**Product**
A one-unit CubeSat (a 10 cm nanosatellite), with a bench turntable to stand on during integration.

**Who needs it**
Universities and young space agencies flying their first satellite. They want colour pictures of their own territory and an amateur packet relay.

**Volume and cost**
- 10 a year.
- Parts cost up to €30,000 per satellite with stand, tooling spread over the first 20.

**Deployer (fixed by the CubeSat standard)**
- 100 ± 0.1 mm square over the rails, 113.5 ± 0.1 mm long.
- Rails 8.5 mm wide, edge radius at least 1 mm, end faces at least 6.5 mm square.
- Nothing stowed more than 6.5 mm outside the rail planes.
- Mass up to 1.33 kg.
- Guides up to 100.7 mm apart. At least three independent inhibits hold power off until release.
- Launch load 20 g, taken as 220 N along the rails.

**In orbit**
- Vacuum; outer faces −30 to +70 °C.
- 6 W from the cells with the best side square to the sun.
- At least 15 Wh stored.
- Uplink 146 MHz, downlink 437 MHz.
- Stops a 5°/s tumble within a day.

**Must fit**
- Common bus boards: 90.17 × 95.89 mm, two 52-way headers, 3.2 mm holes in rows 85.73 apart, spaced 80.0 and 73.66.
- S-mount lenses, M12 × 0.5.

**On the ground**
- Charging, data and the safety plug reached from one side.
- Everything that opens can be tried on the bench and re-armed in-house.
- Stand base up to 400 × 300 mm; satellite and stand together up to 7 kg, for one person to carry.

**Maker**
A small spacecraft workshop with machining, sheet metal, printing, electronics assembly and a clean room. Outside firms supply moulding, casting, composites, springs, plating and heat treatment.

## Design

**What the deployer and the orbit ask**

The deployer fixes the outside, so the work is in the 6.5 mm beyond the rail planes and in the space between the rails. Launch puts 220 N through the rail ends. In orbit nothing can be greased or adjusted, and each opening has to work once, after many trials on the ground.

**Finding 6 W on a 10 cm body**

One face holds two triple-junction cells of 69.1 × 39.5 mm, about 1 W each. Body cells alone therefore give 2 W towards the sun. One folding wing adds two cells on that side and reaches 4 W, still short. Two wings give 2 + 2 × 2 = 6 W, but only at the cells' rating: at 70 °C, 42 above the rating point, cells lose about a tenth, leaving 5.4 W. Three wings turn eight cells towards the sun and give 8 × 0.9 = 7.2 W hot.

The wings hang from hinges at the top of both sides and the rear and swing up 90° until parallel to the top panel. Each has cells on both faces, and opening bares two more on the panel behind it. With two each on the top and underside, that makes 22 cells. The access face has none, because it carries the sockets, safety plug and camera opening. The top panel's screws stand 30 mm off its middle, clear of the rear hinge's at 21.3 and 25.7.

Four pouch cells of 3.7 V and 1.3 Ah store 4 × 4.8 = 19 Wh; two would store under 10. They lie two by two under a clamp, with foam that gives as they swell.

**A frame that comes apart round the boards**

A frame milled in one piece would start as a 3 kg billet and close round the boards before they could be wired. Instead, four rails stand between two end plates, with eight separate feet outside the plates. The board stack is built on the open bottom plate, and the rails come on afterwards.

The pieces also get different finishes. Rails and feet are 7075 with black anodising for sliding. The plates are 6061 with a conversion coat that conducts, so the frame stays earthed.

The length adds up as 10 + 1.5 + 92 + 1.5 + 8.5 = 113.5 mm. Five pieces at ± 0.02 use the whole ± 0.1. Spigots on the rails locate plates and feet, and a jig holds the width while the screws are tightened.

Between its end lugs a rail is an 11.5 × 11.5 × 1.8 angle. Where a button's slot and a switch screw pass, about 29 mm² remains. If one rail took all 220 N, the mean stress would be 8 MPa.

**Six boards on four rods**

Radio, power, battery, computer, camera and attitude boards stack on M3 rods with turned spacers. Six boards can stray 6 × 0.16 = 0.96 mm in height, so a peelable shim under each top nut takes that up before the top plate is screwed down.

The lens block hangs under the camera board. Its axis meets a 14 mm opening in the access panel, and the computer's service socket faces a slot below.

Reaction wheels would take a large share of the €30,000, so two magnetic rods and a flat coil turn the body. The coil gives 0.08 A m² × 30 µT = 2.4 µN m. A 5°/s tumble of about 0.003 kg m² holds 0.00026 N m s, under two minutes of ideal torque.

**Wing hinges**

The wings' outer faces stand 5.6 mm past the rails, and staking and screw heads 6.1. That leaves no room for a motor. Two torsion springs of 0.55 mm wire, one of each hand, drive each hinge with 48 mN m stowed and 20 open.

On the bench the worst point is the level wing: 34 g × 9.81 × 51 mm = 17 mN m. The remaining 3 must cover friction and the bending of the hinge wires.

The hardened 420 pin is 2.46 mm across and runs in dry polymer bushes. The wing lands undamped with about 34 mN m × 1.57 = 53 mJ, which is why the pin is hardened.

**Holding everything shut**

Pin pullers for seven releases would use a large part of the budget, and some need rebuilding after each shot. A 0.3 mm polyethylene line melted by a resistor costs little and is re-tied in-house. Each line has two resistors, so one can fail.

An extension spring keeps 8 N in each line. At 20 g a wing pulls 0.034 × 196 × 51/96 = 3.5 N on its line, and the hinge springs add 0.5 N. The line therefore holds the wing shut. It pulls 15 mm off the middle, though, so at the full 20 g the far seat is just unloaded and the hinge has to keep the wing from twisting.

**Antennas longer than the satellite**

A quarter wave is about 510 mm at 146 MHz and 170 mm at 437 MHz. Rigid rods of that length cannot fit, so four steel tapes are coiled behind doors in a 6.4 mm deep housing under the bottom plate. Opposite doors carry equal tapes and form two crossed dipoles.

The strip is 4 × 0.1 mm. At the tightest turn, 11.25 mm radius, it sees 190,000 × 0.1 / 22.5 = 840 MPa. A 0.2 mm strip would see twice that and take a set.

A door's spring gives 2.6 mN m shut and 1.3 open, against pin friction, a slack feed wire and any rubbing of the coiled tape in its bay. The doors end 1.2 mm below the wings, so either can open first.

**Knowing that it has left the deployer**

Two feet carry sprung plungers, which feel the satellite or pusher below. The other two rails carry pivoted buttons, which stay pressed by the guides until the satellite is out. Each works its own switch and inhibit: three in the battery circuit, and one ahead of the solar chargers. One alone there would rely on the deployer being dark, so two of the battery circuit's switches each work a further inhibit in series with it.

A button holds its inhibit until it stands 0.9 mm out. A 99.9 mm body pushed to one side of a 100.7 mm guide leaves 0.8.

**The stand**

An aluminium base of 350 × 260 × 30 mm would weigh 7.4 kg, over the limit by itself. Acetal brings it to 3.9 kg and does not scratch the feet. A 220 mm disc turns on a PTFE washer, with a wave spring for friction, and four vee blocks take the feet. Two more blocks, red and with a hole under the plunger, are kept on the base for trials.

**Making ten a year**

Spread over 20 satellites, a mould or die costs more than it saves. Frame, hinge leaves, housing, lens block, doors, rail buttons and stand are therefore milled. Pins, plungers and spacers are turned. The battery clamp and tapes are laser-cut, springs are wound, and panels and wings are etched glass-epoxy boards. Doors and buttons, of PEEK, run dry on steel pins.

Cells, switches, lens, sensor, magnetic rods and coil, connectors, bushes and tie springs are bought.

**Assembly and service**

1. Rods, spacers and boards go on the bottom plate, then rails and top plate.
2. Switch leads are plugged in; plungers and feet follow.
3. The closed antenna module is screwed on from below.
4. Top and access panels follow, then the rear panel and the side panels, each with its hinge and wing.

Looms run between the stack and the panels, with slack behind each side, rear and access panel so that it can be held off to reach its plug. Two coaxial leads run down to the antenna board. A new door line goes in from outside with the module in place.

**Check against the brief**

- Length: met on paper, 113.5 ± 0.10, with no reserve. Width: set by the jig, to be measured.
- Rail width, long edges and end faces: met at nominal size, 8.5 mm, radius 1 mm or more, 6.5 mm square, with no reserve, so the drawings need one-sided limits. The feet's end edges are still 1 mm chamfers and have to become radii.
- Stowed projection: met on paper, 6.42 mm with both boards at their thickest and the safety plug out. Only 0.08 mm is left for hand-laid staking and a bowed wing, so each satellite is to be gauged.
- Mass: met by estimate, 1.12 kg.
- 220 N: met, 8 MPa mean in a rail, against a yield of about 500 MPa for 7075-T6. Vibration is to be tested.
- Inhibits: three in the battery circuit, met on paper. The buttons have only 0.1 mm in hand in the widest guide, and their pivots alone have 0.08 mm of play, so their switching point has to be worked out with all tolerances and is to be tested. One stuck switch there leaves the satellite dead. That stays open: each needs a second contact in parallel, worked by the same plunger or button, which isn't in the model yet. The solar side has three in series too, met on paper; two of them share their switches with the battery circuit.
- Power: met by calculation, 8 W at the cells' rating and 7.2 W hot. Output when hot is to be tested, and sun square on the access face gives nothing.
- Storage: met, 19 Wh.
- Radio bands: tape lengths suit both; matching is to be tested.
- Pictures and packet relay: not shown. Ground detail through the 8 mm lens and the link from the 0.5 W transmitter have to be worked out for the orbit.
- Tumble: met by calculation, to be tested in orbit.
- Bus boards: missed, as a bought radio or battery board needs extra notches. The access panel's socket must move between two boards, and the rail switches to where they pass uncut ones as the rails go on; their new places have to be worked out. Lens thread: met.
- One-sided access: met, with charging, data and safety plug all reached from the access face.
- Stand: met, 350 × 260 mm and 6.2 kg in all.
- Bench trials: re-arming is met. Door and wing opening are to be tested, the wings with only 3 mN m in hand. The drag of hinges, wires and tapes has to be worked out against the springs first. The flat tapes sag and need a table under them. The stand's four blocks press the plungers, so the satellite's own heaters can't fire on them. So that nobody holds it as half a metre of steel tape springs out, the two red blocks take the places under the plungers for the trial, and their 4.5 mm holes let the 2.8 mm tips out.
- Temperature and vacuum: to be tested. Acetal's outgassing is the doubtful point, so doors, rail buttons and the magnetic rods' saddles are PEEK, and the pack has a heater for cold.
- Cost: not costed; parts and tooling have to be priced against the €30,000 before release. Tie lines, magnetic control and tool-free processes serve it.

The room for uncut boards is not in the model that follows yet, and holds up its release.

The wing springs are also worked hard: 24 N mm in 0.55 mm wire is about 1,470 MPa. Loss of torque in long storage is to be tested. A spring that sets loses the same torque at every angle, so a loss of 6% of the stowed 48 mN m would use up the 3 left at the level wing, and a spring with more coils and preload, and less torque when stowed, has to be worked out before release.

design.py (build123d, millimetres) builds the pieces and their assembly, and ends with product, the parts list, where each made piece names the folder of its shop programs. Its other words: bodies: what moves as one, the first standing still; joins: how the copies of a body hold; joints: a tree, each at 0 in the pose drawn; stops: copies that meet at the end of a range; followers: pushed along until they touch; springs: their two ends; cables: drawn only; order: each copy with the way it comes from, and how far; show: about six seconds of the product at work; bends: pressed aside as the other moves; carries: the load of its use; yearly: how many are made in a year; spec: the ratings, loads, sizes and flows of such a product; tools: tool points with their payload; tolerances: datums, sizes and fits that matter, by piece. Part 1 of 3:

FILE: design.py
"""One-unit CubeSat with three folding solar wings and four stowed antennas, standing on its integration turntable."""
import math

from build123d import *


# ---- Fixture
BASE_X, BASE_Y, BASE_T = 350, 260, 30
BASE_HOLES = [(148, 80), (148, 20), (160, 27)]  # M5
TICK_FROM, TICK_TO, TICK_W, TICK_DEEP, TICK_COUNT = 111, 123, 1.5, 0.3, 36
THRUST_D, THRUST_T = 180, 0.5
DISC_D, DISC_T, DISC_CHAMFER = 220, 19, 1.5
MARK_FROM, MARK_TO = 85, 102
DISC_HOLE_D, DISC_HOLE_X, DISC_HOLE_Y = 8, 60, 37
PIVOT_D, PIVOT_L, PIVOT_THREAD, PIVOT_WELL_D, WAVE_GAP = 10, 12, 8, 22, 0.7  # ISO 7379 shoulder screw
BLOCK_FROM, BLOCK_L, BLOCK_W, BLOCK_H, SEAT_DEEP, SEAT_PLAY = 59.5, 45, 21, 22, 1.5, 0.2
BLOCK_SCREWS, BLOCK_WELL_D, BLOCK_WELL_DEEP, FIXTURE_TAP = (77, 94), 10.5, 2, 12
TRIAL_HOLE, STORE_X, STORE_Y = 4.5, 120, 115  # the trial blocks are kept at the base's rear corners
INSERT_D, INSERT_L, INSERT_PITCH, INSERT_PILOT = 12, 15, 1.5, 11
DISC_Z = BASE_T + THRUST_T
PIVOT_WELL_DEEP = THRUST_T + DISC_T - PIVOT_L + WAVE_GAP
STAND = DISC_Z + DISC_T + BLOCK_H - SEAT_DEEP

# ---- Frame; heights count from the lower rail ends. Rails and feet have the sizes of the CubeSat Design Specification
HALF, LENGTH, RAIL, RAIL_R, END_CHAMFER = 50, 113.5, 8.5, 1, 1
LOW_FOOT, TOP_FOOT, PLATE_T = 10, 8.5, 1.5
AXIS = HALF - RAIL / 2
RAIL_Z0, RAIL_Z1 = LOW_FOOT + PLATE_T, LENGTH - TOP_FOOT - PLATE_T
RAIL_L = RAIL_Z1 - RAIL_Z0
LEG_W, LEG_T, LEG_ROOT_R = 11.5, 1.8, 2
LUG_FRONT, LUG_SIDE, LUG_R = (15, 4.4), (7, 20), 2.5
LOW_LUG, TOP_LUG = 6.5, 5.5
SPIGOT_HOLE, SPIGOT_D, TOP_SPIGOT, LOW_SPIGOT, TOP_BORE_DEEP, LOW_BORE_DEEP = 4.5, 4.44, 7.4, 5.2, 6.2, 4
SPIGOT_FLAT = 1.8  # from the axis; the set screws square each foot on two flats, and end 0.45 below its faces
FRAME_SCREW, PLATE_RELIEF = (46.3, 33.3), 0.1  # the bright plates stay this far behind the rails' sliding faces
TOP_SET_SCREW = 3.7
LOW_SET_SCREW = 2
NOTCH = HALF - RAIL - 0.2
TOP_WINDOW, LOW_WINDOW = (84, 74), (50, 50)
RIB_FRONT, RIB_SIDE, TOP_RIB_IN, LOW_RIB_IN = 33, 29.5, (45, 42.5), (47, 35.5)

# ---- Deployment switches. Each opens after 0.4 of its 2 mm, so the inhibits hold until a plunger stands 1.2 out, or a rail button 0.9
SWITCH_L, SWITCH_H, SWITCH_T, SWITCH_FRONT, SWITCH_PITCH, SWITCH_HOLE = 7.5, 5, 3, 3.3, 4, 1.4
SWITCH_NOSE, SWITCH_TRAVEL, SWITCH_PRESSED = 1.35, 2, 1.6
LEVEL_SWITCH, UPRIGHT_SWITCH = (44.4, 23.5), (44, 22)  # middle of each pair of screws: across, height
STROKE, TIP_HOLE, TIP_PLAY, STEM_HOLE, COLLAR_D, COLLAR_T, LIP_T, PIN_PLAY, PILOT_D, OVERTRAVEL = 2.3, 3, 0.2, 2, 4.2, 0.6, 1, 0.06, 2.8, 0.2
SPRING_D, SPRING_WIRE, SPRING_COILS, SPRING_FREE = 3.6, 0.25, 3.5, 7  # 1.3 N pressed flush, half of that out
COLLAR_TOP, SPRING_SEAT = LIP_T + STROKE + COLLAR_T, RAIL_Z0 - LOW_SPIGOT
STEM_TOP = LEVEL_SWITCH[1] - SWITCH_FRONT - SWITCH_TRAVEL + SWITCH_PRESSED
# A rail button is a lever in a slot of the rail. Pairs are depth behind the rail's face, and height
BUTTON_PIVOT, BUTTON_TIP, BUTTON_CREST, BUTTON_TAIL = (2.2, 42), (0.15, 22.7), (-1.3, 26.5), (1.2, 47.5)
BUTTON_T, BUTTON_PLAY, BUTTON_HUB_R, BUTTON_CREST_R, BUTTON_TAIL_T, BUTTON_BORE, BUTTON_HEEL = 2.6, 0.1, 2, 4, 1.4, 2.05, (28.5, 34.5)
BUTTON_POCKET, BUTTON_SLOT, BUTTON_BOSS, BUTTON_SKIN = (21.3, 48.4), (33, 44.9), (4.4, 29, 49.5), 0.6
PIN_D, PIN_PRESS, PIN_END = 2, 0.02, 0.15  # reamed hole, interference and end chamfer of all pressed pins
BUTTON_PIN_L, BUTTON_PIN_HEAD, BUTTON_JOURNAL = 10, 3, 1.97  # only the head is pressed
BUTTON_Y, BUTTON_BACK = LEG_T + SWITCH_T / 2, HALF - UPRIGHT_SWITCH[0] - SWITCH_FRONT - SWITCH_TRAVEL
BUTTON_SWING = 5.2  # degrees, until its heel lands on the rail: the crest, flush at 4.7, is then 0.12 under the face, and the switch has 0.25 of travel left

# ---- Stack: PC/104 outline and holes, CubeSat Kit bus
PCB = 1.6
CARD_X, CARD_Y, CARD_NOTCH = 90.17, 95.89, (4, 20)
RODS, ROD_HOLE, ROD_L, ROD_BOSS = [(-40, -42.865), (40, -42.865), (37.465, 42.865), (-36.195, 42.865)], 3.2, 89, 5
ROD_IN, STACK_SUNK = 0.3, 0.15  # the rods' ends and the stack screws' heads stay so far inside the end plates
RADIO_NOTCH = (40, 44.5)  # lets the rails go on with their switches fitted
BATTERY_NOTCH = (10, 27, 45.5)  # clears the access panel's socket and plug
SPACER_D, SPACER_BORE, SHORT, MIDDLE, LONG = 4.5, 3.1, 8.5, 15.2, 19
CARDS = ["Radio board", "Power board", "Battery board", "Computer board", "Camera board", "Attitude board"]
GAP_UNDER = dict(zip(CARDS, [SHORT, SHORT, SHORT, MIDDLE, LONG, SHORT]))
CARD_Z = {name: RAIL_Z0 + LOW_LUG + sum(GAP_UNDER[c] for c in CARDS[:k + 1]) + k * PCB for k, name in enumerate(CARDS)}
BUS_X, BUS_Y, BUS_PITCH, BUS_COLUMNS, BUS_BASE, BUS_PIN = 0.635, (37.8, 42.88), 2.54, 26, 1.5, 7
SOCKET_H, NUT_H = {SHORT: 5.08, MIDDLE: 13.59, LONG: 16.13}, 6
# The top plate's pads are screwed down on the stack's pillar nuts. Six boards stray by 0.96 either way, so a shim under each nut is peeled from 2 until the nut meets its pad
SHIM_D, SHIM_T = 6, 1
ROD_PAD = RAIL_Z1 - CARD_Z[CARDS[-1]] - PCB - SHIM_T - NUT_H
SHIELD, SHIELD_Y, SHIELD_WALL, SHIELD_LID, SHIELD_SCREW = (62, 46, 8), 5, 1.5, 2, (28, 20)
POUCH, POUCH_X, POUCH_Y, FOIL_T, CUSHION_T = (62, 35, 5.5), -4, (-23.75, 11.75), 0.3, 2
PROBE_D, PROBE_L, PROBE_PITCH, PROBES = 3, 2.6, 1.6, ((-4, 4, 12), (-4, 4))  # from the middle of each upper cell
POST_D, POST_L, POST_X, POST_Y, CLAMP_T = 4.5, 12.7, (-39, 31), (-34, 22), 1.5
CAMERA_X, CAMERA_Z, CAMERA_HOLE = -14, 76.5, 14
BRACKET_W, BRACKET_L, BRACKET_FRONT, BRACKET_SCREW, BRACKET_SCREW_IN, LENS_THREAD = 26, 16, -42, 10, 3, 12  # S-mount M12 x 0.5
BRACKET_H = 2 * (CARD_Z["Camera board"] - CAMERA_Z)
TORQUER_L, TORQUER_D, CORE_D, SADDLE, SADDLE_SCREW = 48, 6.4, 4, (13, 4, 7), 4.3
TORQUERS = [(4, 24, 0), (-34, -8, 90)]
COIL, COIL_AT = (52, 48, 4, 5), (2, -13)

# ---- Panels
PANEL_W, PANEL_Z0, SIDE_Z0, PANEL_Z1 = 83, 12, 10.5, 104.8
PANEL_SCREW_X, PANEL_SCREW_Z, TOP_SCREW = 38, (15.5, 101), (30, 45.3)  # the top screws clear the rear hinge's
SLOT_X, SLOT_Z, SLOT, SLOT_STEP = 16.7, 64.8, (45, 4.4), (38, 6.5, 70)  # the step's foot, height and slope
LEAD_SLOT, SAFETY_AT, CHARGE_AT = (22.7, 33.3, 5, 3), (-15.4, 58.4), (-27, 102)
CELL_L, CELL_W, CELL_T, CELL_CROP, CELL_TABS = 69.1, 39.5, 0.3, 8, (-21, 0, 21)
BAFFLE, BAFFLE_R, BAFFLE_WINDOW, BAFFLE_WINDOW_R = (9, 16, 1.2), 0.6, (6, 6.5), 1.6
BAFFLE_HOLE, BAFFLE_HOLE_D, BAFFLE_BEAD = (3.2, 6.7), 0.8, 3
PHOTODIODE_BODY, PHOTODIODE_EYE = (5.09, 4, 0.85), 2.85  # Osram SFH 2201

# ---- Wings and hinges. On a side, x runs along it, y up and z outward from the rail plane
WING_W, WING_NECK, WING_Z, WING_OUT = 80, 67, (10, 15.5, 98, 106.8), 4
STAKE_T = 0.5  # staking and screw heads stand 6.1 past the rails, 6.42 with both boards at their thickest; the deployer allows 6.5
HINGE_Z, HINGE_OUT, HINGE_HALF, HINGE_BORE, OPEN = 110.3, 3.3, 24.5, 2.5, 90
END_R, END_KNUCKLE, POST_END = 2.75, 18, 22.5
KNUCKLE_R, WING_KNUCKLE, FINGER_END, FINGER_R = 2.5, (5.7, 11.5), 16.5, 1.5
BUSH_D, BUSH_L, BUSH_PRESS = 4, 5, 0.04  # ISO 3547 seat, H7
HINGE_PLAY, END_PLAY, PIN_FLOAT = 0.04, 0.2, 0.1  # the leaves' hard anodising and dry film take 0.06 of the end play
BAR_BACK, BAR_TOP, BAR_DROP = -3.1, -3, HINGE_Z - PANEL_Z1  # the bar seats on the side panel's edge
REST_HALF, REST_TOP, STOP_END, STOP_FACE = 5.4, -1.3, 16, -1.5
LEAF_T, LEAF_TOP, LEAF_DROP, LEAF_SCREWS, LEAF_SCREW_DROP, KEY_W, KEY_DROP = 2.1, 3.2, 9, (4.7, 9.4), 6.6, 1.5, 8
GROOVE_HALF, GROOVE_FLOOR, LEAF_NOTCH = 1.5, 0.8, 2.5  # the wing leaf's groove for the springs' legs; the side panel's notch for the screws' tips
FOOT_T, FOOT_END, FOOT_DROP, FOOT_SCREWS, FOOT_SCREW_Z = 1.5, 28, 12, (21.3, 25.7), 100.7
WING_WIRE, WING_COIL_R, WING_PITCH, WING_TURNS = 0.55, 1.8, 0.56, 8
WING_KNEE, WING_KNEE_R, WING_LEGS, WING_PRELOAD = 3.1, 1.1, (5, 5.2), 155  # legs on the wing leaf and on the bar; a pair gives 48 mN m stowed and 20 open
BAR_FACE = -WING_COIL_R - WING_WIRE / 2
# Launch lock: a spring pulls the line with 8 N, and the line pulls the wing onto two hard seats. Both are anchored in the frame, and the heaters only touch the line
TIE_Z, TIE_EYE, TIE_RETURN, LINE_D, LINE_HOLE, KNOT_D = 14.4, 15, 7, 0.3, 0.8, 1.4
LINE_TAIL = 3.5  # cut off above the wing's edge, out of the antenna door's way
TIE_W, TIE_T, TIE_NOSE, TIE_HOLE, TIE_GROOVE, TIE_SCREWS, SEAT_X, SEAT_D = 4.4, 1.3, 1.4, 1.2, 0.7, (18.4, 23), 27, 3
TIE_SPRING_D, TIE_WIRE, TIE_LOOPS, TIE_SPRING_Z = 2.1, 0.4, (-13.9, -0.5), 1.1
HEATER_D, HEATER_L, HEATER_SPAN, HEATER_LIFT, WING_HEATERS_X = 1.8, 3.4, 5, 0.1, (3.3, 5.8)
WING_FACE, WING_GAP, LOOP_R = WING_OUT - HINGE_OUT, WING_OUT - PCB, (TIE_SPRING_D - TIE_WIRE) / 2

# ---- Antenna module, described by its front door
HOUSING, HOUSING_Z, ROOF_T, HOUSING_WINDOW, HOUSING_SCREW = 99, 3.6, 1, 35, (29, 39)  # window and screws
DOOR_PIN, DOOR_L, DOOR_T, DOOR_H, DOOR_GAP = (37.2, -45.55), 56, 1.6, 5, 0.2  # pin
HUB_R, HUB_H, ARBOR_D, TAIL, ROOT_PAD, ROOT_SCREWS = 2.3, 2.2, 3.8, (3.9, 1.8), (-43.5, -7, 2.3), (-9.5, -13.5)
DOOR_WIRE, DOOR_COIL_R, DOOR_PITCH, DOOR_TURNS, DOOR_LEG, DOOR_PRELOAD = 0.3, 2.2, 0.32, 6.5, 5.5, 180
BAY, FEED_ROOM = (-7.5, 23, -18.8), (-6, 3.6)  # the room for the feed's slack loop ends so far from the door's pin
TAPE_W, TAPE_T, COIL_R, COIL_STEP, COIL_FLAT, COIL_X, VHF_L, UHF_L = 4, 0.1, 13, 0.15, 0.2, -28.5, 510, 170
ANTENNA_BOARD = 96
MODULE_SCREWS = [(-22, -37.5), (22, 37.5)]  # they keep the module shut off the satellite
STUB_D, STUB_L, STUB_HOLE = 1.5, 1.2, 1.6  # all pins are pressed into the housing; a door pin's stub enters the board
# Door lock, just behind the door: a spring like the wings' pulls the line with 8 N along the side, over two heaters with more than 1 N on each, and round a guide pin.
# A new line goes on with the module in place: its eye through the notch in the board, the rest through the open door
LINE_Y, HOOK_X, DOOR_HEATERS_X, GUIDE_X, LINE_SAG = -44, -21.5, (-17, -14.5), -11.1, 0.7
SHELF_Z, SPRING_GROOVE, HOOK_ROOM, HEATER_WELL, GUIDE_ROOM = 2.4, 2.6, (-27, -19.5, 4.4), (-13.3, -40.3), -9
ANCHOR_D, ANCHOR_GAP, GUIDE_D, GUIDE_GAP, GROOVE_D, GROOVE_W = 1.2, 0.2, 2.6, 0.6, 1.4, 0.6  # gaps to the board
DOOR_IN, WRAP_R = DOOR_COIL_R + DOOR_WIRE / 2, (GROOVE_D + LINE_D) / 2
ANCHOR_X = HOOK_X + TIE_LOOPS[0] - TIE_LOOPS[1] - LOOP_R + (TIE_WIRE + ANCHOR_D) / 2
LINE_X, LINE_Z = GUIDE_X + WRAP_R, HOUSING_Z + HEATER_LIFT + HEATER_D + LINE_D / 2 - LINE_SAG

CLEAR = {1.6: 1.8, 2: 2.2, 2.5: 2.7, 3: 3.2, 5: 5.5}  # ISO 273 clearance holes
PITCH = {1.6: 0.35, 2: 0.4, 2.5: 0.45, 3: 0.5, 5: 0.8, 8: 1.25, 12: 0.5}
M2_TAP, LEAD_IN = 5, 0.3
SUNK_HEAD, SINK, SUNK_HOLE = {1.6: 3, 2: 3.8, 3: 5.5}, {1.6: 3.6, 2: 4.4, 3: 6.3}, {1.6: 1.8, 2: 2.4, 3: 3.4}  # ISO 7046 heads, ISO 15065 countersinks
UP = (Align.CENTER, Align.CENTER, Align.MIN)
DOWN = (Align.CENTER, Align.CENTER, Align.MAX)
SIGNS = (1, -1)


def four(x, y):
    return [(sx * x, sy * y) for sy in SIGNS for sx in SIGNS]


def span(x0, x1, y0, y1, radius=0, mode=Mode.ADD):
    """A rectangle between its edges, in the open sketch."""
    with Locations(((x0 + x1) / 2, (y0 + y1) / 2)):
        if radius:
            RectangleRounded(abs(x1 - x0), abs(y1 - y0), radius, mode=mode)
        else:
            Rectangle(abs(x1 - x0), abs(y1 - y0), mode=mode)


def block(x0, x1, y0, y1, z0, z1, mode=Mode.ADD):
    """A box between its faces, in the open part."""
    with Locations(((x0 + x1) / 2, (y0 + y1) / 2, (z0 + z1) / 2)):
        Box(abs(x1 - x0), abs(y1 - y0), abs(z1 - z0), mode=mode)


def bore(points, into, d, depth, sink=0):
    """Holes from points on a face, with a 90 degree countersink of diameter sink."""
    with Locations(*[Plane(p, z_dir=into).location for p in points]):
        Cylinder(d / 2, depth, align=UP, mode=Mode.SUBTRACT)
        if sink:
            Cone(sink / 2, d / 2, (sink - d) / 2, align=UP, mode=Mode.SUBTRACT)


def blind_thread(points, into, d, depth):
    """A tapped hole, with the tap drill two pitches deeper."""
    bore(points, into, d, depth)
    bore(points, into, d - PITCH[d], depth + 2 * PITCH[d])


def holes(points, d):
    with Locations(*points):
        Circle(d / 2, mode=Mode.SUBTRACT)


def corners_at(sketch, points):
    return [v for v in sketch.vertices() if any(math.dist((v.X, v.Y), p) < 1e-3 for p in points)]


def turned(profile):
    """A round piece from its half section of (radius, z)."""
    with BuildPart() as piece:
        with BuildSketch(Plane.XZ):
            Polygon(*profile, align=None)
        revolve(axis=Axis.Z)
    return piece.part


# ======== Fixture
STORE_HOLES = [(s * (STORE_X + r - BLOCK_FROM), STORE_Y) for s in SIGNS for r in BLOCK_SCREWS]


def make_base():
    with BuildPart() as base:
        Box(BASE_X, BASE_Y, BASE_T, align=UP)
        bore([(0, 0, BASE_T)], (0, 0, -1), INSERT_PILOT, INSERT_L + 3, INSERT_D)
        blind_thread([(x, y, BASE_T) for x, y in BASE_HOLES + STORE_HOLES], (0, 0, -1), 5, FIXTURE_TAP)
        with BuildSketch(Plane.XY.offset(BASE_T)):
            with PolarLocations((TICK_FROM + TICK_TO) / 2, TICK_COUNT):
                SlotCenterToCenter(TICK_TO - TICK_FROM, TICK_W)
        extrude(amount=-TICK_DEEP, mode=Mode.SUBTRACT)
    return base.part


def make_thrust_washer():
    with BuildPart() as washer:
        with BuildSketch():
            Circle(THRUST_D / 2)
            holes([(0, 0)], PIVOT_D + 0.5)
        extrude(amount=THRUST_T)
    return washer.part


BLOCK_HOLES = [p for r in BLOCK_SCREWS for p in four(r / math.sqrt(2), r / math.sqrt(2))]


def make_disc():
    with BuildPart() as disc:
        Cylinder(DISC_D / 2, DISC_T, align=UP)
        chamfer(disc.edges().group_by(Axis.Z)[-1], DISC_CHAMFER)
        bore([(0, 0, DISC_T)], (0, 0, -1), PIVOT_WELL_D, PIVOT_WELL_DEEP)
        bore([(0, 0, 0)], (0, 0, 1), PIVOT_D, DISC_T)
        blind_thread([(x, y, DISC_T) for x, y in BLOCK_HOLES], (0, 0, -1), 5, FIXTURE_TAP)
        bore([(x, y, 0) for x, y in four(DISC_HOLE_X, DISC_HOLE_Y)], (0, 0, 1), DISC_HOLE_D, DISC_T)
        with BuildSketch(Plane.XY.offset(DISC_T)):
            with PolarLocations((MARK_FROM + MARK_TO) / 2, 4):
                SlotCenterToCenter(MARK_TO - MARK_FROM, TICK_W)
        extrude(amount=-TICK_DEEP, mode=Mode.SUBTRACT)
    return disc.part


def make_foot_block():
    """Its vee takes the corner of a foot; x runs outward from the inner end."""
    apex = (HALF + SEAT_PLAY) * math.sqrt(2) - BLOCK_FROM
    screws = [(r - BLOCK_FROM, 0, BLOCK_H) for r in BLOCK_SCREWS]
    with BuildPart() as piece:
        block(0, BLOCK_L, -BLOCK_W / 2, BLOCK_W / 2, 0, BLOCK_H)
        with BuildSketch(Plane.XY.offset(BLOCK_H)) as seat:
            Polygon((apex, 0), (apex - BLOCK_W, BLOCK_W), (apex - BLOCK_W, -BLOCK_W), align=None)
            fillet(corners_at(seat, [(apex, 0)]), RAIL_R + SEAT_PLAY)
        extrude(amount=-SEAT_DEEP, mode=Mode.SUBTRACT)
        bore(screws, (0, 0, -1), BLOCK_WELL_D, BLOCK_WELL_DEEP)
        bore(screws, (0, 0, -1), CLEAR[5], BLOCK_H)
    return piece.part


def make_trial_block():
    """Takes a foot block's place under a plunger, and lets the plunger out."""
    with BuildPart() as piece:
        add(make_foot_block())
        bore([(AXIS * math.sqrt(2) - BLOCK_FROM, 0, BLOCK_H)], (0, 0, -1), TRIAL_HOLE, BLOCK_H)
    return piece.part


# ======== Frame
def switch_holes(hand):
    """Across and height of a rail's two switch screws."""
    if hand < 0:
        return [(hand * (HALF - LEVEL_SWITCH[0] + s * SWITCH_PITCH / 2), LEVEL_SWITCH[1] - RAIL_Z0) for s in SIGNS]
    return [(HALF - UPRIGHT_SWITCH[0], UPRIGHT_SWITCH[1] - RAIL_Z0 + s * SWITCH_PITCH / 2) for s in SIGNS]


def rail_blank(hand):
    """An angle with a lug and a spigot at each end. The origin is on its outer edge at the lower shoulder; hand -1 is the mirror image."""
    (front_w, front_t), (side_t, side_w) = LUG_FRONT, LUG_SIDE
    heights = [z - RAIL_Z0 for z in PANEL_SCREW_Z]
    with BuildPart() as rail:
        with BuildSketch() as section:
            span(0, hand * front_w, 0, front_t)
            span(0, hand * side_t, 0, side_w)
            fillet(corners_at(section, [(hand * side_t, front_t)]), LUG_R)
            fillet(corners_at(section, [(0, 0)]), RAIL_R)
        extrude(amount=RAIL_L)
        with BuildSketch(Plane.XZ.offset(-LEG_T)):
            span(hand * LEG_T, hand * 2 * front_w, LOW_LUG, RAIL_L - TOP_LUG, LEG_ROOT_R)
        extrude(amount=-side_w, mode=Mode.SUBTRACT)
        with BuildSketch(Plane.XZ):
            span(hand * LEG_W, hand * 2 * front_w, LOW_LUG, RAIL_L - TOP_LUG, LEG_ROOT_R)
        extrude(amount=-side_w, mode=Mode.SUBTRACT)
        block(-front_w, front_w, LEG_W, side_w, LOW_LUG, RAIL_L - TOP_LUG, Mode.SUBTRACT)
        for shoulder, way, length in ((RAIL_L, 1, TOP_SPIGOT), (0, -1, LOW_SPIGOT)):
            with Locations(Plane((hand * RAIL / 2, RAIL / 2, shoulder), z_dir=(0, 0, way)).location):
                Cylinder(SPIGOT_D / 2, length - LEAD_IN, align=UP)
                with Locations((0, 0, length - LEAD_IN)):
                    Cone(SPIGOT_D / 2, SPIGOT_D / 2 - LEAD_IN, LEAD_IN, align=UP)
            flat, heights_of_flats = RAIL / 2 - SPIGOT_FLAT, (shoulder + way * PLATE_T, shoulder + way * length)
            block(0, hand * flat, 0, RAIL, *heights_of_flats, Mode.SUBTRACT)
            block(0, hand * RAIL, 0, flat, *heights_of_flats, Mode.SUBTRACT)
        bore([(hand * (HALF - FRAME_SCREW[0]), HALF - FRAME_SCREW[1], 0)], (0, 0, 1), 2, RAIL_L)
        bore([(hand * (HALF - PANEL_SCREW_X), 0, z) for z in heights], (0, 1, 0), 2.5, front_t)
        bore([(0, HALF - PANEL_SCREW_X, z) for z in heights], (hand, 0, 0), 2.5, side_t)
        bore([(x, 0, z) for x, z in switch_holes(hand)], (0, 1, 0), SUNK_HOLE[1.6], LEG_T, SINK[1.6])
    return rail.part


SLOT_W, POCKET_DEEP = BUTTON_T + 2 * BUTTON_PLAY, BUTTON_TAIL[0] + BUTTON_TAIL_T
PIVOT_HOLE = (BUTTON_PIVOT[0], LEG_W, BUTTON_PIVOT[1] - RAIL_Z0)


def make_button_rail():
    """The pocket's floor stops the rail button both ways: its tail above the slot, and its heel below."""
    thick, low, high = BUTTON_BOSS[0], BUTTON_BOSS[1] - RAIL_Z0, BUTTON_BOSS[2] - RAIL_Z0
    with BuildPart() as rail:
        add(rail_blank(1))
        with BuildSketch(Plane.XZ.offset(-LEG_T)):
            span(LEG_T, thick, low - LEG_ROOT_R, high + LEG_ROOT_R)
            span(LEG_T, LEG_W, low - 5 * LEG_ROOT_R, low, LEG_ROOT_R, Mode.SUBTRACT)
            span(LEG_T, LEG_W, high, high + 5 * LEG_ROOT_R, LEG_ROOT_R, Mode.SUBTRACT)
        extrude(amount=LEG_T - LEG_W)
        for (bottom, top), deep in ((BUTTON_SLOT, thick), (BUTTON_POCKET, POCKET_DEEP)):
            with BuildSketch(Plane.YZ):
                with Locations((BUTTON_Y, (bottom + top) / 2 - RAIL_Z0)):
                    SlotOverall(top - bottom, SLOT_W, rotation=90)
            extrude(amount=deep, mode=Mode.SUBTRACT)
        bore([PIVOT_HOLE], (0, -1, 0), PIN_D, LEG_W - BUTTON_SKIN)
    return rail.part


def make_plunger_rail():
    with BuildPart() as rail:
        add(rail_blank(-1))
        bore([(-RAIL / 2, RAIL / 2, -LOW_SPIGOT)], (0, 0, 1), STEM_HOLE, LOW_SPIGOT + LOW_LUG)
    return rail.part


def end_plate(window):
    """z = 0 is the outer face; the rails stand on z = PLATE_T. Only the middles of its edges reach out to the panels."""
    with BuildPart() as plate:
        with BuildSketch():
            RectangleRounded(2 * (HALF - PLATE_RELIEF), 2 * (HALF - PLATE_RELIEF), RAIL_R)
            Rectangle(2 * HALF, 2 * RIB_SIDE)
            Rectangle(2 * RIB_FRONT, 2 * HALF)
            RectangleRounded(*window, 8, mode=Mode.SUBTRACT)
            holes(four(AXIS, AXIS), SPIGOT_HOLE)
        extrude(amount=PLATE_T)
        bore([(x, y, 0) for x, y in four(*FRAME_SCREW)], (0, 0, 1), SUNK_HOLE[2], PLATE_T, SINK[2])
    return plate.part


def rod_bosses(rods):
    """A boss from each stack rod to the nearest rib, in the open sketch."""
    for x, y in rods:
        root = math.copysign(RIB_FRONT - ROD_BOSS / 2, x)
        with Locations(((x + root) / 2, y)):
            SlotCenterToCenter(abs(x - root), ROD_BOSS)


TIE_HOLES = [s * x for s in SIGNS for x in TIE_SCREWS]


def make_bottom_plate():
    with BuildPart() as plate:
        add(end_plate(LOW_WINDOW))
        with BuildSketch(Plane.XY.offset(PLATE_T)) as ribs:
            for s in SIGNS:
                span(s * LOW_RIB_IN[0], s * HALF, -RIB_SIDE, RIB_SIDE)
                span(-RIB_FRONT, RIB_FRONT, s * LOW_RIB_IN[1], s * HALF)
                span(4 - HOUSING_SCREW[0], HOUSING_SCREW[0] - 4, s * (LOW_RIB_IN[1] - 5), s * (HALF - 2.5), 3.5, Mode.SUBTRACT)
            rod_bosses(RODS)
            fillet(corners_at(ribs, [(math.copysign(RIB_FRONT, x), y + s * ROD_BOSS / 2) for x, y in RODS for s in SIGNS]), 1.6)
        extrude(amount=LOW_LUG)
        bore([(x, y, 0) for x, y in RODS], (0, 0, 1), 3, PLATE_T + LOW_LUG)
        bore([(x, y, 0) for x, y in four(*HOUSING_SCREW)], (0, 0, 1), 2.5, PLATE_T + LOW_LUG)
        for s in SIGNS:
            bore([(s * HALF, y, TIE_Z - LOW_FOOT) for y in TIE_HOLES], (-s, 0, 0), 2, HALF - LOW_RIB_IN[0])
        bore([(x, HALF, TIE_Z - LOW_FOOT) for x in TIE_HOLES], (0, -1, 0), 2, HALF - LOW_RIB_IN[1])
    return plate.part


HINGE_SCREWS = [s * x for s in SIGNS for x in FOOT_SCREWS]
TOP_PLATE_RODS = [(x, -y) for x, y in RODS]  # the plate is fitted ribs down
STACK_SINK = SINK[3] + 2 * STACK_SUNK


def make_top_plate():
    with BuildPart() as plate:
        add(end_plate(TOP_WINDOW))
        with BuildSketch(Plane.XY.offset(PLATE_T)):
            for s in SIGNS:
                span(s * TOP_RIB_IN[0], s * HALF, -RIB_SIDE, RIB_SIDE)
                span(-RIB_FRONT, RIB_FRONT, s * TOP_RIB_IN[1], s * HALF)
        extrude(amount=TOP_LUG)
        with BuildSketch(Plane.XY.offset(PLATE_T)):
            rod_bosses(TOP_PLATE_RODS)
        extrude(amount=ROD_PAD)
        bore([(x, y, 0) for x, y in TOP_PLATE_RODS], (0, 0, 1), SUNK_HOLE[3], PLATE_T + ROD_PAD, STACK_SINK)
        bore([(x, y, 0) for x, y in four(*TOP_SCREW)], (0, 0, 1), 2.5, PLATE_T + TOP_LUG)
        for s in SIGNS:
            bore([(s * HALF, y, RAIL_Z1 + PLATE_T - FOOT_SCREW_Z) for y in HINGE_SCREWS], (-s, 0, 0), 2, HALF - TOP_RIB_IN[0])
        # Ribs down, the satellite's rear is at -y
        bore([(x, -HALF, RAIL_Z1 + PLATE_T - FOOT_SCREW_Z) for x in HINGE_SCREWS], (0, 1, 0), 2, HALF - TOP_RIB_IN[1])
    return plate.part


def foot(height, bore_deep, screws_at):
    """z = 0 lies on the end plate; the set screws enter the -x and -y faces."""
    with BuildPart() as piece:
        with BuildSketch():
            RectangleRounded(RAIL, RAIL, RAIL_R + 0.1)
        extrude(amount=height)
        chamfer(piece.edges().group_by(Axis.Z)[-1], END_CHAMFER)
        bore([(0, 0, 0)], (0, 0, 1), SPIGOT_HOLE, bore_deep, SPIGOT_HOLE + 2 * LEAD_IN)
        bore([(-RAIL / 2, 0, screws_at)], (1, 0, 0), 1.6, RAIL / 2)
        bore([(0, -RAIL / 2, screws_at)], (0, 1, 0), 1.6, RAIL / 2)
    return piece.part


def make_top_foot():
    return foot(TOP_FOOT, TOP_BORE_DEEP, TOP_SET_SCREW)


def make_bottom_foot():
    return foot(LOW_FOOT, LOW_BORE_DEEP, LOW_SET_SCREW)


def make_plunger_foot():
    with BuildPart() as piece:
        add(foot(LOW_FOOT, LOW_FOOT - LIP_T, LOW_SET_SCREW))
        bore([(0, 0, 0)], (0, 0, 1), TIP_HOLE, LOW_FOOT)
    return piece.part


TIP_R, STEM_R, PILOT_TOP = (TIP_HOLE - TIP_PLAY) / 2, (STEM_HOLE - PIN_PLAY) / 2, SPRING_SEAT - OVERTRAVEL
PLUNGER = [(0, 0), (TIP_R - 0.3, 0), (TIP_R, 0.3), (TIP_R, COLLAR_TOP - COLLAR_T), (COLLAR_D / 2, COLLAR_TOP - COLLAR_T), (COLLAR_D / 2, COLLAR_TOP),
           (PILOT_D / 2, COLLAR_TOP), (PILOT_D / 2, PILOT_TOP), (STEM_R, PILOT_TOP), (STEM_R, STEM_TOP - 0.2), (STEM_R - 0.2, STEM_TOP), (0, STEM_TOP)]


def make_plunger():
    """The pilot centres the spring, and lands on the spigot before the switch reaches the end of its travel."""
    return turned(PLUNGER)


def make_rail_button():
    """Its crest stands 1.2 out of the rail, with a ramp of 21 degrees below it and 5 above; the switch's own spring pushes it out. Flush, it presses the switch 1.6 of its 2."""
    (x, z), (tail_x, tail_z) = BUTTON_PIVOT, BUTTON_TAIL
    heel = [along(x, z, -BUTTON_SWING, POCKET_DEEP - x, height - z) for height in BUTTON_HEEL]
    with BuildPart() as lever:
        with BuildSketch() as outline:
            Polygon(BUTTON_TIP, (BUTTON_BACK, BUTTON_TIP[1]), (BUTTON_BACK, BUTTON_CREST[1]), *heel,
                    along(x, z, -15, BUTTON_HUB_R, 0), along(x, z, 175, BUTTON_HUB_R, 0), BUTTON_CREST, align=None)
            fillet(corners_at(outline, [BUTTON_CREST]), BUTTON_CREST_R)
            with Locations(BUTTON_PIVOT):
                Circle(BUTTON_HUB_R)
            span(tail_x, tail_x + BUTTON_TAIL_T, z, tail_z)
            holes([BUTTON_PIVOT], BUTTON_BORE)
        extrude(amount=BUTTON_T)
    return lever.part


PIN_R, JOURNAL_R = (PIN_D + PIN_PRESS) / 2, BUTTON_JOURNAL / 2
BUTTON_PIN = [(0, 0), (PIN_R - PIN_END, 0), (PIN_R, PIN_END), (PIN_R, BUTTON_PIN_HEAD), (JOURNAL_R, BUTTON_PIN_HEAD + PIN_END),
              (JOURNAL_R, BUTTON_PIN_L - LEAD_IN), (JOURNAL_R - LEAD_IN, BUTTON_PIN_L), (0, BUTTON_PIN_L)]


def make_button_pin():
    """The journal slips through rail and lever, and the head is pressed into the rail behind it."""
    return turned(BUTTON_PIN)


def tube(outside, inside, length):
    with BuildPart() as piece:
        Cylinder(outside / 2, length, align=UP)
        Hole(inside / 2)
    return piece.part


def make_plunger_spring():
    return tube(SPRING_D, SPRING_D - 2 * SPRING_WIRE, SPRING_SEAT - COLLAR_TOP)


# ======== Stack
def make_short_spacer():
    return tube(SPACER_D, SPACER_BORE, SHORT)


def make_middle_spacer():
    return tube(SPACER_D, SPACER_BORE, MIDDLE)


def make_long_spacer():
    return tube(SPACER_D, SPACER_BORE, LONG)


def along(x, y, turn, a, b):
    """The point a along and b across a line through x, y."""
    c, s = math.cos(math.radians(turn)), math.sin(math.radians(turn))
    return (x + a * c - b * s, y + a * s + b * c)


SADDLE_AT = TORQUER_L / 2 + SADDLE[1] / 2
SHIELD_HOLES = [(x, y + SHIELD_Y) for x, y in four(*SHIELD_SCREW)]
POST_HOLES = [(x, y) for x in POST_X for y in POST_Y]
BRACKET_HOLES = [(CAMERA_X + s * BRACKET_SCREW, BRACKET_FRONT + BRACKET_SCREW_IN) for s in SIGNS]
SADDLE_HOLES = [along(*t, a * SADDLE_AT, b * SADDLE_SCREW) for t in TORQUERS for a in SIGNS for b in SIGNS]


def card(screws=()):
    """A stack board, notched at both sides for the harness."""
    deep, wide = CARD_NOTCH
    with BuildPart() as board:
        with BuildSketch():
            RectangleRounded(CARD_X, CARD_Y, 2)
            for s in SIGNS:
                span(s * (CARD_X / 2 - deep), s * (CARD_X / 2 + deep), -wide / 2, wide / 2, 2, Mode.SUBTRACT)
            holes(RODS, ROD_HOLE)
            if screws:
                holes(screws, CLEAR[2])
        extrude(amount=PCB)
    return board.part


def make_radio_board():
    with BuildPart() as board:
        add(card(SHIELD_HOLES))
        with BuildSketch():
            for s in SIGNS:
                span(s * RADIO_NOTCH[0], s * HALF, RADIO_NOTCH[1], HALF, 1)
                span(s * RADIO_NOTCH[0], s * HALF, RODS[0][1], -HALF)
        extrude(amount=PCB, mode=Mode.SUBTRACT)
    return board.part


def make_power_board():
    return card()


def make_battery_board():
    left, right, front = BATTERY_NOTCH
    with BuildPart() as board:
        add(card(POST_HOLES))
        with BuildSketch():
            span(left, right, -front, -HALF, 1)
        extrude(amount=PCB, mode=Mode.SUBTRACT)
    return board.part


def make_computer_board():
    return card()


def make_camera_board():
    return card(BRACKET_HOLES)


def make_attitude_board():
    return card(SADDLE_HOLES)


def make_radio_shield():
    """A milled can, which takes the ground plane's heat at its four screws; z = 0 is its closed face."""
    x, y, z = SHIELD
    with BuildPart() as shield:
        with BuildSketch():
            RectangleRounded(x, y, 3)
        extrude(amount=z)
        with BuildSketch(Plane.XY.offset(z)):
            RectangleRounded(x - 2 * SHIELD_WALL, 2 * SHIELD_SCREW[1] - 5, 3.2)
            RectangleRounded(2 * SHIELD_SCREW[0] - 5, y - 2 * SHIELD_WALL, 3.2)
        extrude(amount=SHIELD_LID - z, mode=Mode.SUBTRACT)
        bore([(x, y, 0) for x, y in four(*SHIELD_SCREW)], (0, 0, 1), 2, z)
    return shield.part


def make_battery_post():
    return tube(POST_D, 2, POST_L)


CLAMP_AT = (sum(POST_X) / 2, sum(POST_Y) / 2)
CLAMP_PITCH = (POST_X[1] - POST_X[0], POST_Y[1] - POST_Y[0])


def make_battery_clamp():
    with BuildPart() as clamp:
        with BuildSketch():
            RectangleRounded(CLAMP_PITCH[0] + 7, CLAMP_PITCH[1] + 7, 3.5)
            holes(four(CLAMP_PITCH[0] / 2, CLAMP_PITCH[1] / 2), 2.4)
            with GridLocations(28, 26, 2, 2):
                RectangleRounded(20, 16, 4, mode=Mode.SUBTRACT)
        extrude(amount=CLAMP_T)
    return clamp.part


def make_battery_cushion():
    """Soft foam, drawn free; the clamp squeezes it by 30%, and it gives as the cells swell."""
    with BuildPart() as cushion:
        with BuildSketch():
            RectangleRounded(POUCH[0] + 2, CLAMP_PITCH[1] + 9, 3)
        extrude(amount=CUSHION_T)
    return cushion.part


def make_camera_bracket():
    """The lens axis is y; y = 0 is the front."""
    with BuildPart() as bracket:
        block(-BRACKET_W / 2, BRACKET_W / 2, 0, BRACKET_L, -BRACKET_H / 2, BRACKET_H / 2)
        chamfer(bracket.edges().filter_by(Axis.Y).group_by(Axis.Z)[0], 3)
        bore([(0, 0, 0)], (0, 1, 0), LENS_THREAD, BRACKET_L)
        blind_thread([(s * BRACKET_SCREW, BRACKET_SCREW_IN, BRACKET_H / 2) for s in SIGNS], (0, 0, -1), 2, M2_TAP)
        blind_thread([(s * BRACKET_SCREW, BRACKET_L, 0) for s in SIGNS], (0, -1, 0), 2, M2_TAP)
        bore([(0, BRACKET_SCREW_IN, -BRACKET_H / 2)], (0, 0, 1), 1.6, BRACKET_H / 2)
    return bracket.part


def make_saddle():
    """Carries one end of a torque rod's core, which lies along x."""
    wide, thick, high = SADDLE
    with BuildPart() as saddle:
        Box(thick, wide, high, align=UP)
        bore([(-thick / 2, 0, high / 2)], (1, 0, 0), CORE_D, thick)
        bore([(0, s * SADDLE_SCREW, 0) for s in SIGNS], (0, 0, 1), 2, high)
    return saddle.part


# ======== Panels
PANEL_HOLES = [(s * PANEL_SCREW_X, z) for z in PANEL_SCREW_Z for s in SIGNS]


def panel(bottom):
    with BuildSketch() as outline:
        span(-PANEL_W / 2, PANEL_W / 2, bottom, PANEL_Z1, 1)
        holes(PANEL_HOLES, CLEAR[2.5])
    return outline.sketch


def make_rear_panel():
    """Cut like a side panel; only its plug lies elsewhere."""
    return make_side_panel()


def make_side_panel():
    with BuildPart() as board:
        extrude(panel(SIDE_Z0), amount=PCB)
        with BuildSketch():
            span(-WING_KNUCKLE[1], WING_KNUCKLE[1], PANEL_Z1 - LEAF_NOTCH, PANEL_Z1 + LEAF_NOTCH, 1)
        extrude(amount=PCB, mode=Mode.SUBTRACT)
        bore([(x, FOOT_SCREW_Z, 0) for x in HINGE_SCREWS] + [(x, TIE_Z, 0) for x in TIE_HOLES], (0, 0, 1), CLEAR[2], PCB)
    return board.part


def make_access_panel():
    with BuildPart() as board:
        extrude(panel(PANEL_Z0), amount=PCB)
        with BuildSketch() as openings:
            with Locations((SLOT_X, SLOT_Z)):
                SlotOverall(*SLOT)
                Trapezoid(*SLOT_STEP, align=UP[1:])
            fillet(openings.vertices().group_by(Axis.Y)[-1], 1)
            with Locations((CAMERA_X, CAMERA_Z)):
                Circle(CAMERA_HOLE / 2)
            with Locations(LEAD_SLOT[:2]):
                SlotOverall(*LEAD_SLOT[2:])
        extrude(amount=PCB, mode=Mode.SUBTRACT)
    return board.part


def notched(size, radius):
    """A square that clears the four feet."""
    with BuildSketch() as outline:
        Rectangle(size, 2 * NOTCH)
        Rectangle(2 * NOTCH, size)
        fillet(corners_at(outline, four(NOTCH, NOTCH)), radius)
    return outline.sketch


def make_top_panel():
    with BuildPart() as board:
        extrude(notched(2 * HALF, 1), amount=PCB)
        bore([(x, y, 0) for x, y in four(*TOP_SCREW)], (0, 0, 1), CLEAR[2.5], PCB)
    return board.part


def make_sun_baffle():
    """A flat frame that keeps glints from the cells off the photodiode; its glue vents through the corner holes."""
    with BuildPart() as baffle:
        with BuildSketch():
            RectangleRounded(*BAFFLE[:2], BAFFLE_R)
            RectangleRounded(*BAFFLE_WINDOW, BAFFLE_WINDOW_R, mode=Mode.SUBTRACT)
            holes(four(*BAFFLE_HOLE), BAFFLE_HOLE_D)
        extrude(amount=BAFFLE[2])
    return baffle.part


# ======== Wings
WING_SCREWS = [s * x for s in SIGNS for x in LEAF_SCREWS]


def make_wing():
    tip, low, high, top = WING_Z
    with BuildPart() as wing:
        with BuildSketch() as outline:
            span(-WING_W / 2, WING_W / 2, low, high)
            span(-WING_NECK / 2, WING_NECK / 2, tip, top)
            fillet(outline.vertices(), 2)
            with Locations((0, top)):
                SlotOverall(2 * (top - HINGE_Z + KEY_DROP), KEY_W, rotation=90, mode=Mode.SUBTRACT)
            holes([(x, HINGE_Z - LEAF_SCREW_DROP) for x in WING_SCREWS], CLEAR[2])
            holes([(TIE_RETURN, TIE_Z), (TIE_EYE, TIE_Z)], LINE_HOLE)
        extrude(amount=PCB)
    return wing.part


def make_fixed_leaf():
    """The hinge axis is x. Two bushed knuckles stand on square posts; the bar between them rises to a stop beside each, and to a rest for the springs in the middle."""
    seat, stop = PCB - HINGE_OUT, WING_KNUCKLE[1] + END_PLAY
    with BuildPart() as leaf:
        with BuildSketch(Plane.XY.offset(BAR_BACK)):
            span(-END_KNUCKLE, END_KNUCKLE, -BAR_DROP, BAR_TOP)
            span(-REST_HALF, REST_HALF, -BAR_DROP, REST_TOP)
            for s in SIGNS:
                span(s * stop, s * END_KNUCKLE, -BAR_DROP, 0)
        extrude(amount=BAR_FACE - BAR_BACK)
        for s in SIGNS:
            block(s * stop, s * STOP_END, -BAR_DROP, 0, BAR_FACE, STOP_FACE)
            with Locations((s * (END_KNUCKLE + HINGE_HALF) / 2, 0, 0)):
                Cylinder(END_R, HINGE_HALF - END_KNUCKLE, rotation=(0, 90, 0))
            block(s * END_KNUCKLE, s * POST_END, 0, END_R, BAR_BACK, 0)
            block(s * END_KNUCKLE, s * POST_END, -BAR_DROP, 0, BAR_BACK, seat + FOOT_T)
            block(s * END_KNUCKLE, s * FOOT_END, -FOOT_DROP, -BAR_DROP, seat, seat + FOOT_T)
            bore([(s * HINGE_HALF, 0, 0)], (-s, 0, 0), BUSH_D, HINGE_HALF - END_KNUCKLE)
        bore([(x, FOOT_SCREW_Z - HINGE_Z, seat) for x in HINGE_SCREWS], (0, 0, 1), CLEAR[2], FOOT_T)
    return leaf.part


def make_wing_leaf():
    """A quarter shell runs on from each knuckle over the pin, and lands on the fixed leaf's stop; the key locates the wing; the groove takes the springs' legs."""
    inner, outer = WING_KNUCKLE
    back = WING_FACE - LEAF_T
    with BuildPart() as leaf:
        with BuildSketch(Plane.YZ.offset(inner)):
            Circle(KNUCKLE_R)
            span(-LEAF_TOP, 0, back, WING_FACE)
        extrude(amount=outer - inner)
        with BuildSketch(Plane.YZ.offset(outer)):
            Circle(KNUCKLE_R)
            span(0, 2 * KNUCKLE_R, 0, 2 * KNUCKLE_R, mode=Mode.INTERSECT)
        extrude(amount=FINGER_END - outer)
        with BuildSketch():
            with Locations((FINGER_END, 0)):
                SlotOverall(2 * (FINGER_END - outer - END_PLAY), 2 * FINGER_R)
            span(0, 2 * FINGER_END, -KNUCKLE_R, 0, mode=Mode.INTERSECT)
        revolve(axis=Axis.X, mode=Mode.SUBTRACT)
        mirror(about=Plane.YZ)
        block(-outer, outer, -LEAF_DROP, -LEAF_TOP, back, WING_FACE)
        block(-GROOVE_HALF, GROOVE_HALF, -LEAF_DROP, -LEAF_TOP, back, WING_FACE - GROOVE_FLOOR, Mode.SUBTRACT)
        with BuildSketch(Plane.XY.offset(WING_FACE)):
            with Locations((0, -(KEY_DROP + LEAF_TOP) / 2)):
                SlotOverall(KEY_DROP - LEAF_TOP - 0.2, KEY_W - 0.2, rotation=90)
        extrude(amount=PCB)
        bore([(-FINGER_END, 0, 0)], (1, 0, 0), HINGE_BORE, 2 * FINGER_END)
        bore([(x, -LEAF_SCREW_DROP, WING_FACE) for x in WING_SCREWS], (0, 0, -1), 2, LEAF_T)
    return leaf.part


HINGE_PIN_D, HINGE_PIN_HALF, PIN_CHAMFER, PIN_THREAD, PIN_TAP = HINGE_BORE - HINGE_PLAY, END_KNUCKLE + BUSH_L + PIN_FLOAT, 0.15, 1.6, 4.6


def make_hinge_pin():
    """It floats in both leaves; the heads of its end screws lie sunk in the knuckles, behind the bushes."""
    with BuildPart() as pin:
        Cylinder(HINGE_PIN_D / 2, 2 * HINGE_PIN_HALF)
        chamfer(pin.edges().filter_by(GeomType.CIRCLE), PIN_CHAMFER)
        for s in SIGNS:
            blind_thread([(0, 0, s * HINGE_PIN_HALF)], (0, 0, -s), PIN_THREAD, PIN_TAP)
    return pin.part


def knee(offset, drop):
    """Angle and length of the straight that leads from the wing spring's coil to a leg that begins at this offset and drop from the axis."""
    reach = WING_COIL_R + WING_KNEE_R
    far = math.hypot(offset + WING_KNEE_R, drop)
    return math.degrees(math.atan2(drop, offset + WING_KNEE_R) - math.acos(reach / far)), math.sqrt(far ** 2 - reach ** 2)


WING_LEG_OUT = WING_FACE - GROOVE_FLOOR - WING_WIRE / 2
KNEE_ANGLE, KNEE_RUN = knee(WING_LEG_OUT, WING_KNEE)
WING_WRAP = 360 * WING_TURNS + 180 + KNEE_ANGLE
# A wire's way: a length runs straight; (degrees, radius, pitch) bends, to the left if positive
WING_SPRING = ((WING_LEG_OUT, -WING_KNEE - WING_LEGS[0], 90), [WING_LEGS[0], (-KNEE_ANGLE, WING_KNEE_R, 0), KNEE_RUN, (WING_WRAP, WING_COIL_R, WING_PITCH), WING_LEGS[1]])
DOOR_SPRING = ((-DOOR_LEG, -DOOR_COIL_R, 0), [DOOR_LEG, (360 * DOOR_TURNS, DOOR_COIL_R, DOOR_PITCH), DOOR_LEG])

def torsion_spring(way, d):
    """Two legs, and the close-wound coils between them as a plain ring about z."""
    (x, y, heading), moves = way
    z, legs = 0, [[]]
    for move in moves:
        start = (x, y, z)
        if isinstance(move, tuple):
            angle, radius, pitch = move
            side = math.copysign(radius, angle)
            centre = along(x, y, heading, 0, side)
            x, y = along(*centre, heading + angle, 0, -side)
            if pitch:
                z, coil_r = pitch * angle / 360, radius
                legs.append([])
            else:
                legs[-1].append(Edge.make_three_point_arc(start, (*along(*centre, heading + angle / 2, 0, -side), z), (x, y, z)))
            heading += angle
        else:
            x, y = along(x, y, heading, move, 0)
            legs[-1].append(Edge.make_line(start, (x, y, z)))
    with BuildPart() as spring:
        with BuildSketch(Plane.XZ):
            span(coil_r - d / 2 - 0.02, coil_r + d / 2 + 0.02, -d / 2 - 0.02, z + d / 2 + 0.02)
        revolve(axis=Axis.Z)
        for leg in map(Wire, legs):
            with BuildSketch(Plane(leg @ 0, z_dir=leg % 0)):
                Circle(d / 2)
            sweep(path=leg)
    return spring.part


def make_wing_spring():
    return torsion_spring(WING_SPRING, WING_WIRE)


def make_left_hand_wing_spring():
    with BuildPart() as spring:
        add(make_wing_spring())
        mirror(about=Plane.XY, mode=Mode.REPLACE)
    return spring.part


def make_tie_block():
    """Lies on the side panel, x from the panel's middle. The line, or the spring's loop, goes under its nose and up through the eye; the wing rests on its seat."""
    with BuildPart() as piece:
        with BuildSketch():
            span(TIE_EYE - TIE_NOSE, SEAT_X + TIE_W / 2, -TIE_W / 2, TIE_W / 2, 1)
            holes([(TIE_EYE, 0)], TIE_HOLE)
            holes([(x, 0) for x in TIE_SCREWS], CLEAR[2])
        extrude(amount=TIE_T)
        with Locations((SEAT_X, 0, 0)):
            Cylinder(SEAT_D / 2, WING_GAP, align=UP)
        block(TIE_EYE - TIE_NOSE, TIE_EYE, -TIE_HOLE / 2, TIE_HOLE / 2, 0, TIE_GROOVE, Mode.SUBTRACT)
    return piece.part


# ======== Antenna module
def quarters(points):
    return [along(0, 0, 90 * k, *p) for k in range(4) for p in points]


DOOR_PINS, ANCHORS, GUIDES = quarters([DOOR_PIN]), quarters([(ANCHOR_X, LINE_Y)]), quarters([(GUIDE_X, LINE_Y - WRAP_R)])
HOUSING_H = LOW_FOOT - HOUSING_Z


def all_sides(sketch):
    with BuildSketch() as pattern:
        with PolarLocations(0, 4):
            add(sketch)
    return pattern.sketch


def housing_rooms():
    """Door recess, hinge recess, room for the feed's loop, tape bay and heater well."""
    x, y = DOOR_PIN
    with BuildSketch() as side:
        span(x - DOOR_L - 1, HALF, -HALF - 5, y - DOOR_IN, 1)
        span(BAY[1] - 3, HALF, -HALF, y + DOOR_IN)
        span(x - TAIL[1] / 2, NOTCH + 3, -HALF, y + TAIL[0] + 2, 1.6)
        span(BAY[1] - 3, x + FEED_ROOM[0], -HALF, y + FEED_ROOM[1], 1.2)
        span(BAY[0], BAY[1], -HALF - 5, BAY[2], 6)
        span(x - DOOR_L - 1, HEATER_WELL[0], -HALF - 5, HEATER_WELL[1], 1.2)
    return all_sides(side.sketch)


def lock_rooms():
    """The spring's groove, room for tweezers at its hook, and the line's way round the guide pin."""
    start, _, wide = HOOK_ROOM
    with BuildSketch() as side:
        span(ANCHOR_X - SPRING_GROOVE / 2 - 0.2, HOOK_X, LINE_Y - SPRING_GROOVE / 2, LINE_Y + SPRING_GROOVE / 2, 1.2)
        span(start, GUIDE_ROOM, LINE_Y - wide / 2, LINE_Y + wide / 2, 1.2)
        span(DOOR_HEATERS_X[0], GUIDE_ROOM, -HALF, LINE_Y)
    return all_sides(side.sketch)


def make_antenna_housing():
    """Open toward z = 0, where the antenna board closes it. The locks' rooms are shallow: their floor holds the springs down and seats the pins."""
    with BuildPart() as housing:
        extrude(notched(HOUSING, 1), amount=HOUSING_H)
        extrude(housing_rooms(), amount=HOUSING_H - ROOF_T, mode=Mode.SUBTRACT)
        extrude(lock_rooms(), amount=SHELF_Z, mode=Mode.SUBTRACT)
        with BuildSketch():
            RectangleRounded(HOUSING_WINDOW, HOUSING_WINDOW, 4)
            with Locations(*DOOR_PINS, *ANCHORS, *GUIDES):
                Circle(PIN_D / 2)
        extrude(amount=HOUSING_H, mode=Mode.SUBTRACT)
        bore([(x, y, 0) for x, y in four(*HOUSING_SCREW)], (0, 0, 1), CLEAR[2.5], HOUSING_H)
        bore([(x, y, 0) for x, y in MODULE_SCREWS], (0, 0, 1), 2, HOUSING_H)
    return housing.part


def make_antenna_board():
    """A notch in each edge lays a spring's hook bare over its whole stroke."""
    start, end, wide = HOOK_ROOM
    with BuildSketch() as notch:
        span(start, end, -HALF, LINE_Y + wide / 2, 1.2)
    with BuildPart() as board:
        extrude(notched(ANTENNA_BOARD, 1), amount=PCB)
        extrude(all_sides(notch.sketch), amount=PCB, mode=Mode.SUBTRACT)
        with BuildSketch():
            for points, d in ((DOOR_PINS, STUB_HOLE), (four(*HOUSING_SCREW), CLEAR[2.5]), (MODULE_SCREWS, CLEAR[2])):
                with Locations(*points):
                    Circle(d / 2)
        extrude(amount=PCB, mode=Mode.SUBTRACT)
    return board.part


GROOVE_Z = LINE_Z - HOUSING_Z
PRESSED_END = [(PIN_R, HOUSING_H - PIN_END), (PIN_R - PIN_END, HOUSING_H), (0, HOUSING_H)]
DOOR_PIN_END = [(0, -STUB_L), (STUB_D / 2 - LEAD_IN, -STUB_L), (STUB_D / 2, LEAD_IN - STUB_L), (STUB_D / 2, 0), (PIN_R, 0)]
ANCHOR_END = [(0, ANCHOR_GAP), (ANCHOR_D / 2 - PIN_END, ANCHOR_GAP), (ANCHOR_D / 2, ANCHOR_GAP + PIN_END), (ANCHOR_D / 2, SHELF_Z), (PIN_R, SHELF_Z)]
GUIDE_HEAD = [(0, GUIDE_GAP), (GUIDE_D / 2, GUIDE_GAP), (GUIDE_D / 2, SHELF_Z), (PIN_R, SHELF_Z)]


def make_door_pin():
    return turned(DOOR_PIN_END + PRESSED_END)


def make_anchor_pin():
    """Its stub takes the spring's loop, which the board then shuts in."""
    return turned(ANCHOR_END + PRESSED_END)


def make_guide_pin():
    """The groove keeps the line below the heaters' tops; a new line slips straight in between the head and the board."""
    with BuildPart() as guide:
        add(turned(GUIDE_HEAD + PRESSED_END))
        with BuildSketch(Plane.XY.offset(GROOVE_Z)):
            Circle(GUIDE_D)
            holes([(0, 0)], GROOVE_D)
        extrude(amount=GROOVE_W / 2, both=True, mode=Mode.SUBTRACT)
    return guide.part


DOOR_Z, DOOR_BORE = HOUSING_Z + DOOR_GAP, PIN_D + 0.1
ROOT_Y = ROOT_PAD[2] - DOOR_IN


def make_antenna_door():
    """Turns about z; the tail is its stop, the arbor carries its spring, the pad carries the tape."""
    with BuildPart() as door:
        with BuildSketch():
            span(-DOOR_L, -HUB_R - 0.7, -DOOR_IN - DOOR_T, -DOOR_IN)
            span(*ROOT_PAD[:2], -DOOR_IN - DOOR_T, ROOT_Y)
        extrude(amount=DOOR_H)
        with BuildSketch():
            Circle(HUB_R)
            Polygon((ROOT_PAD[1], -DOOR_IN - DOOR_T), (0.5, -DOOR_IN - DOOR_T), (TAIL[0], -TAIL[1] / 2), (TAIL[0], TAIL[1] / 2), (0, TAIL[1] / 2),
                    along(0, 0, 115, HUB_R - 0.1, 0), (ROOT_PAD[1], ROOT_Y), align=None)
        extrude(amount=HUB_H)
        Cylinder(ARBOR_D / 2, DOOR_H, align=UP)
        bore([(0, 0, 0)], (0, 0, 1), DOOR_BORE, DOOR_H)
        bore([(x, ROOT_Y, DOOR_H / 2) for x in ROOT_SCREWS], (0, -1, 0), 1.6, DOOR_T + ROOT_PAD[2])
        bore([(LINE_X - DOOR_PIN[0], -DOOR_IN, LINE_Z - DOOR_Z)], (0, -1, 0), LINE_HOLE, DOOR_T)
    return door.part


def make_door_spring():
    return torsion_spring(DOOR_SPRING, DOOR_WIRE)


TAPE_ROOT = ROOT_PAD[1] - COIL_X


def coil_bends(length):
    """The half turns, as (degrees, inside radius), in which a tape of this length is stowed."""
    bends, left = [], length - TAPE_ROOT
    while left > 1:
        radius = COIL_R - COIL_STEP * len(bends)
        angle = min(180, round(math.degrees((left - COIL_FLAT) / (radius + TAPE_T / 2))))
        bends.append((angle, radius))
        left -= math.radians(angle) * (radius + TAPE_T / 2) + COIL_FLAT
    return bends
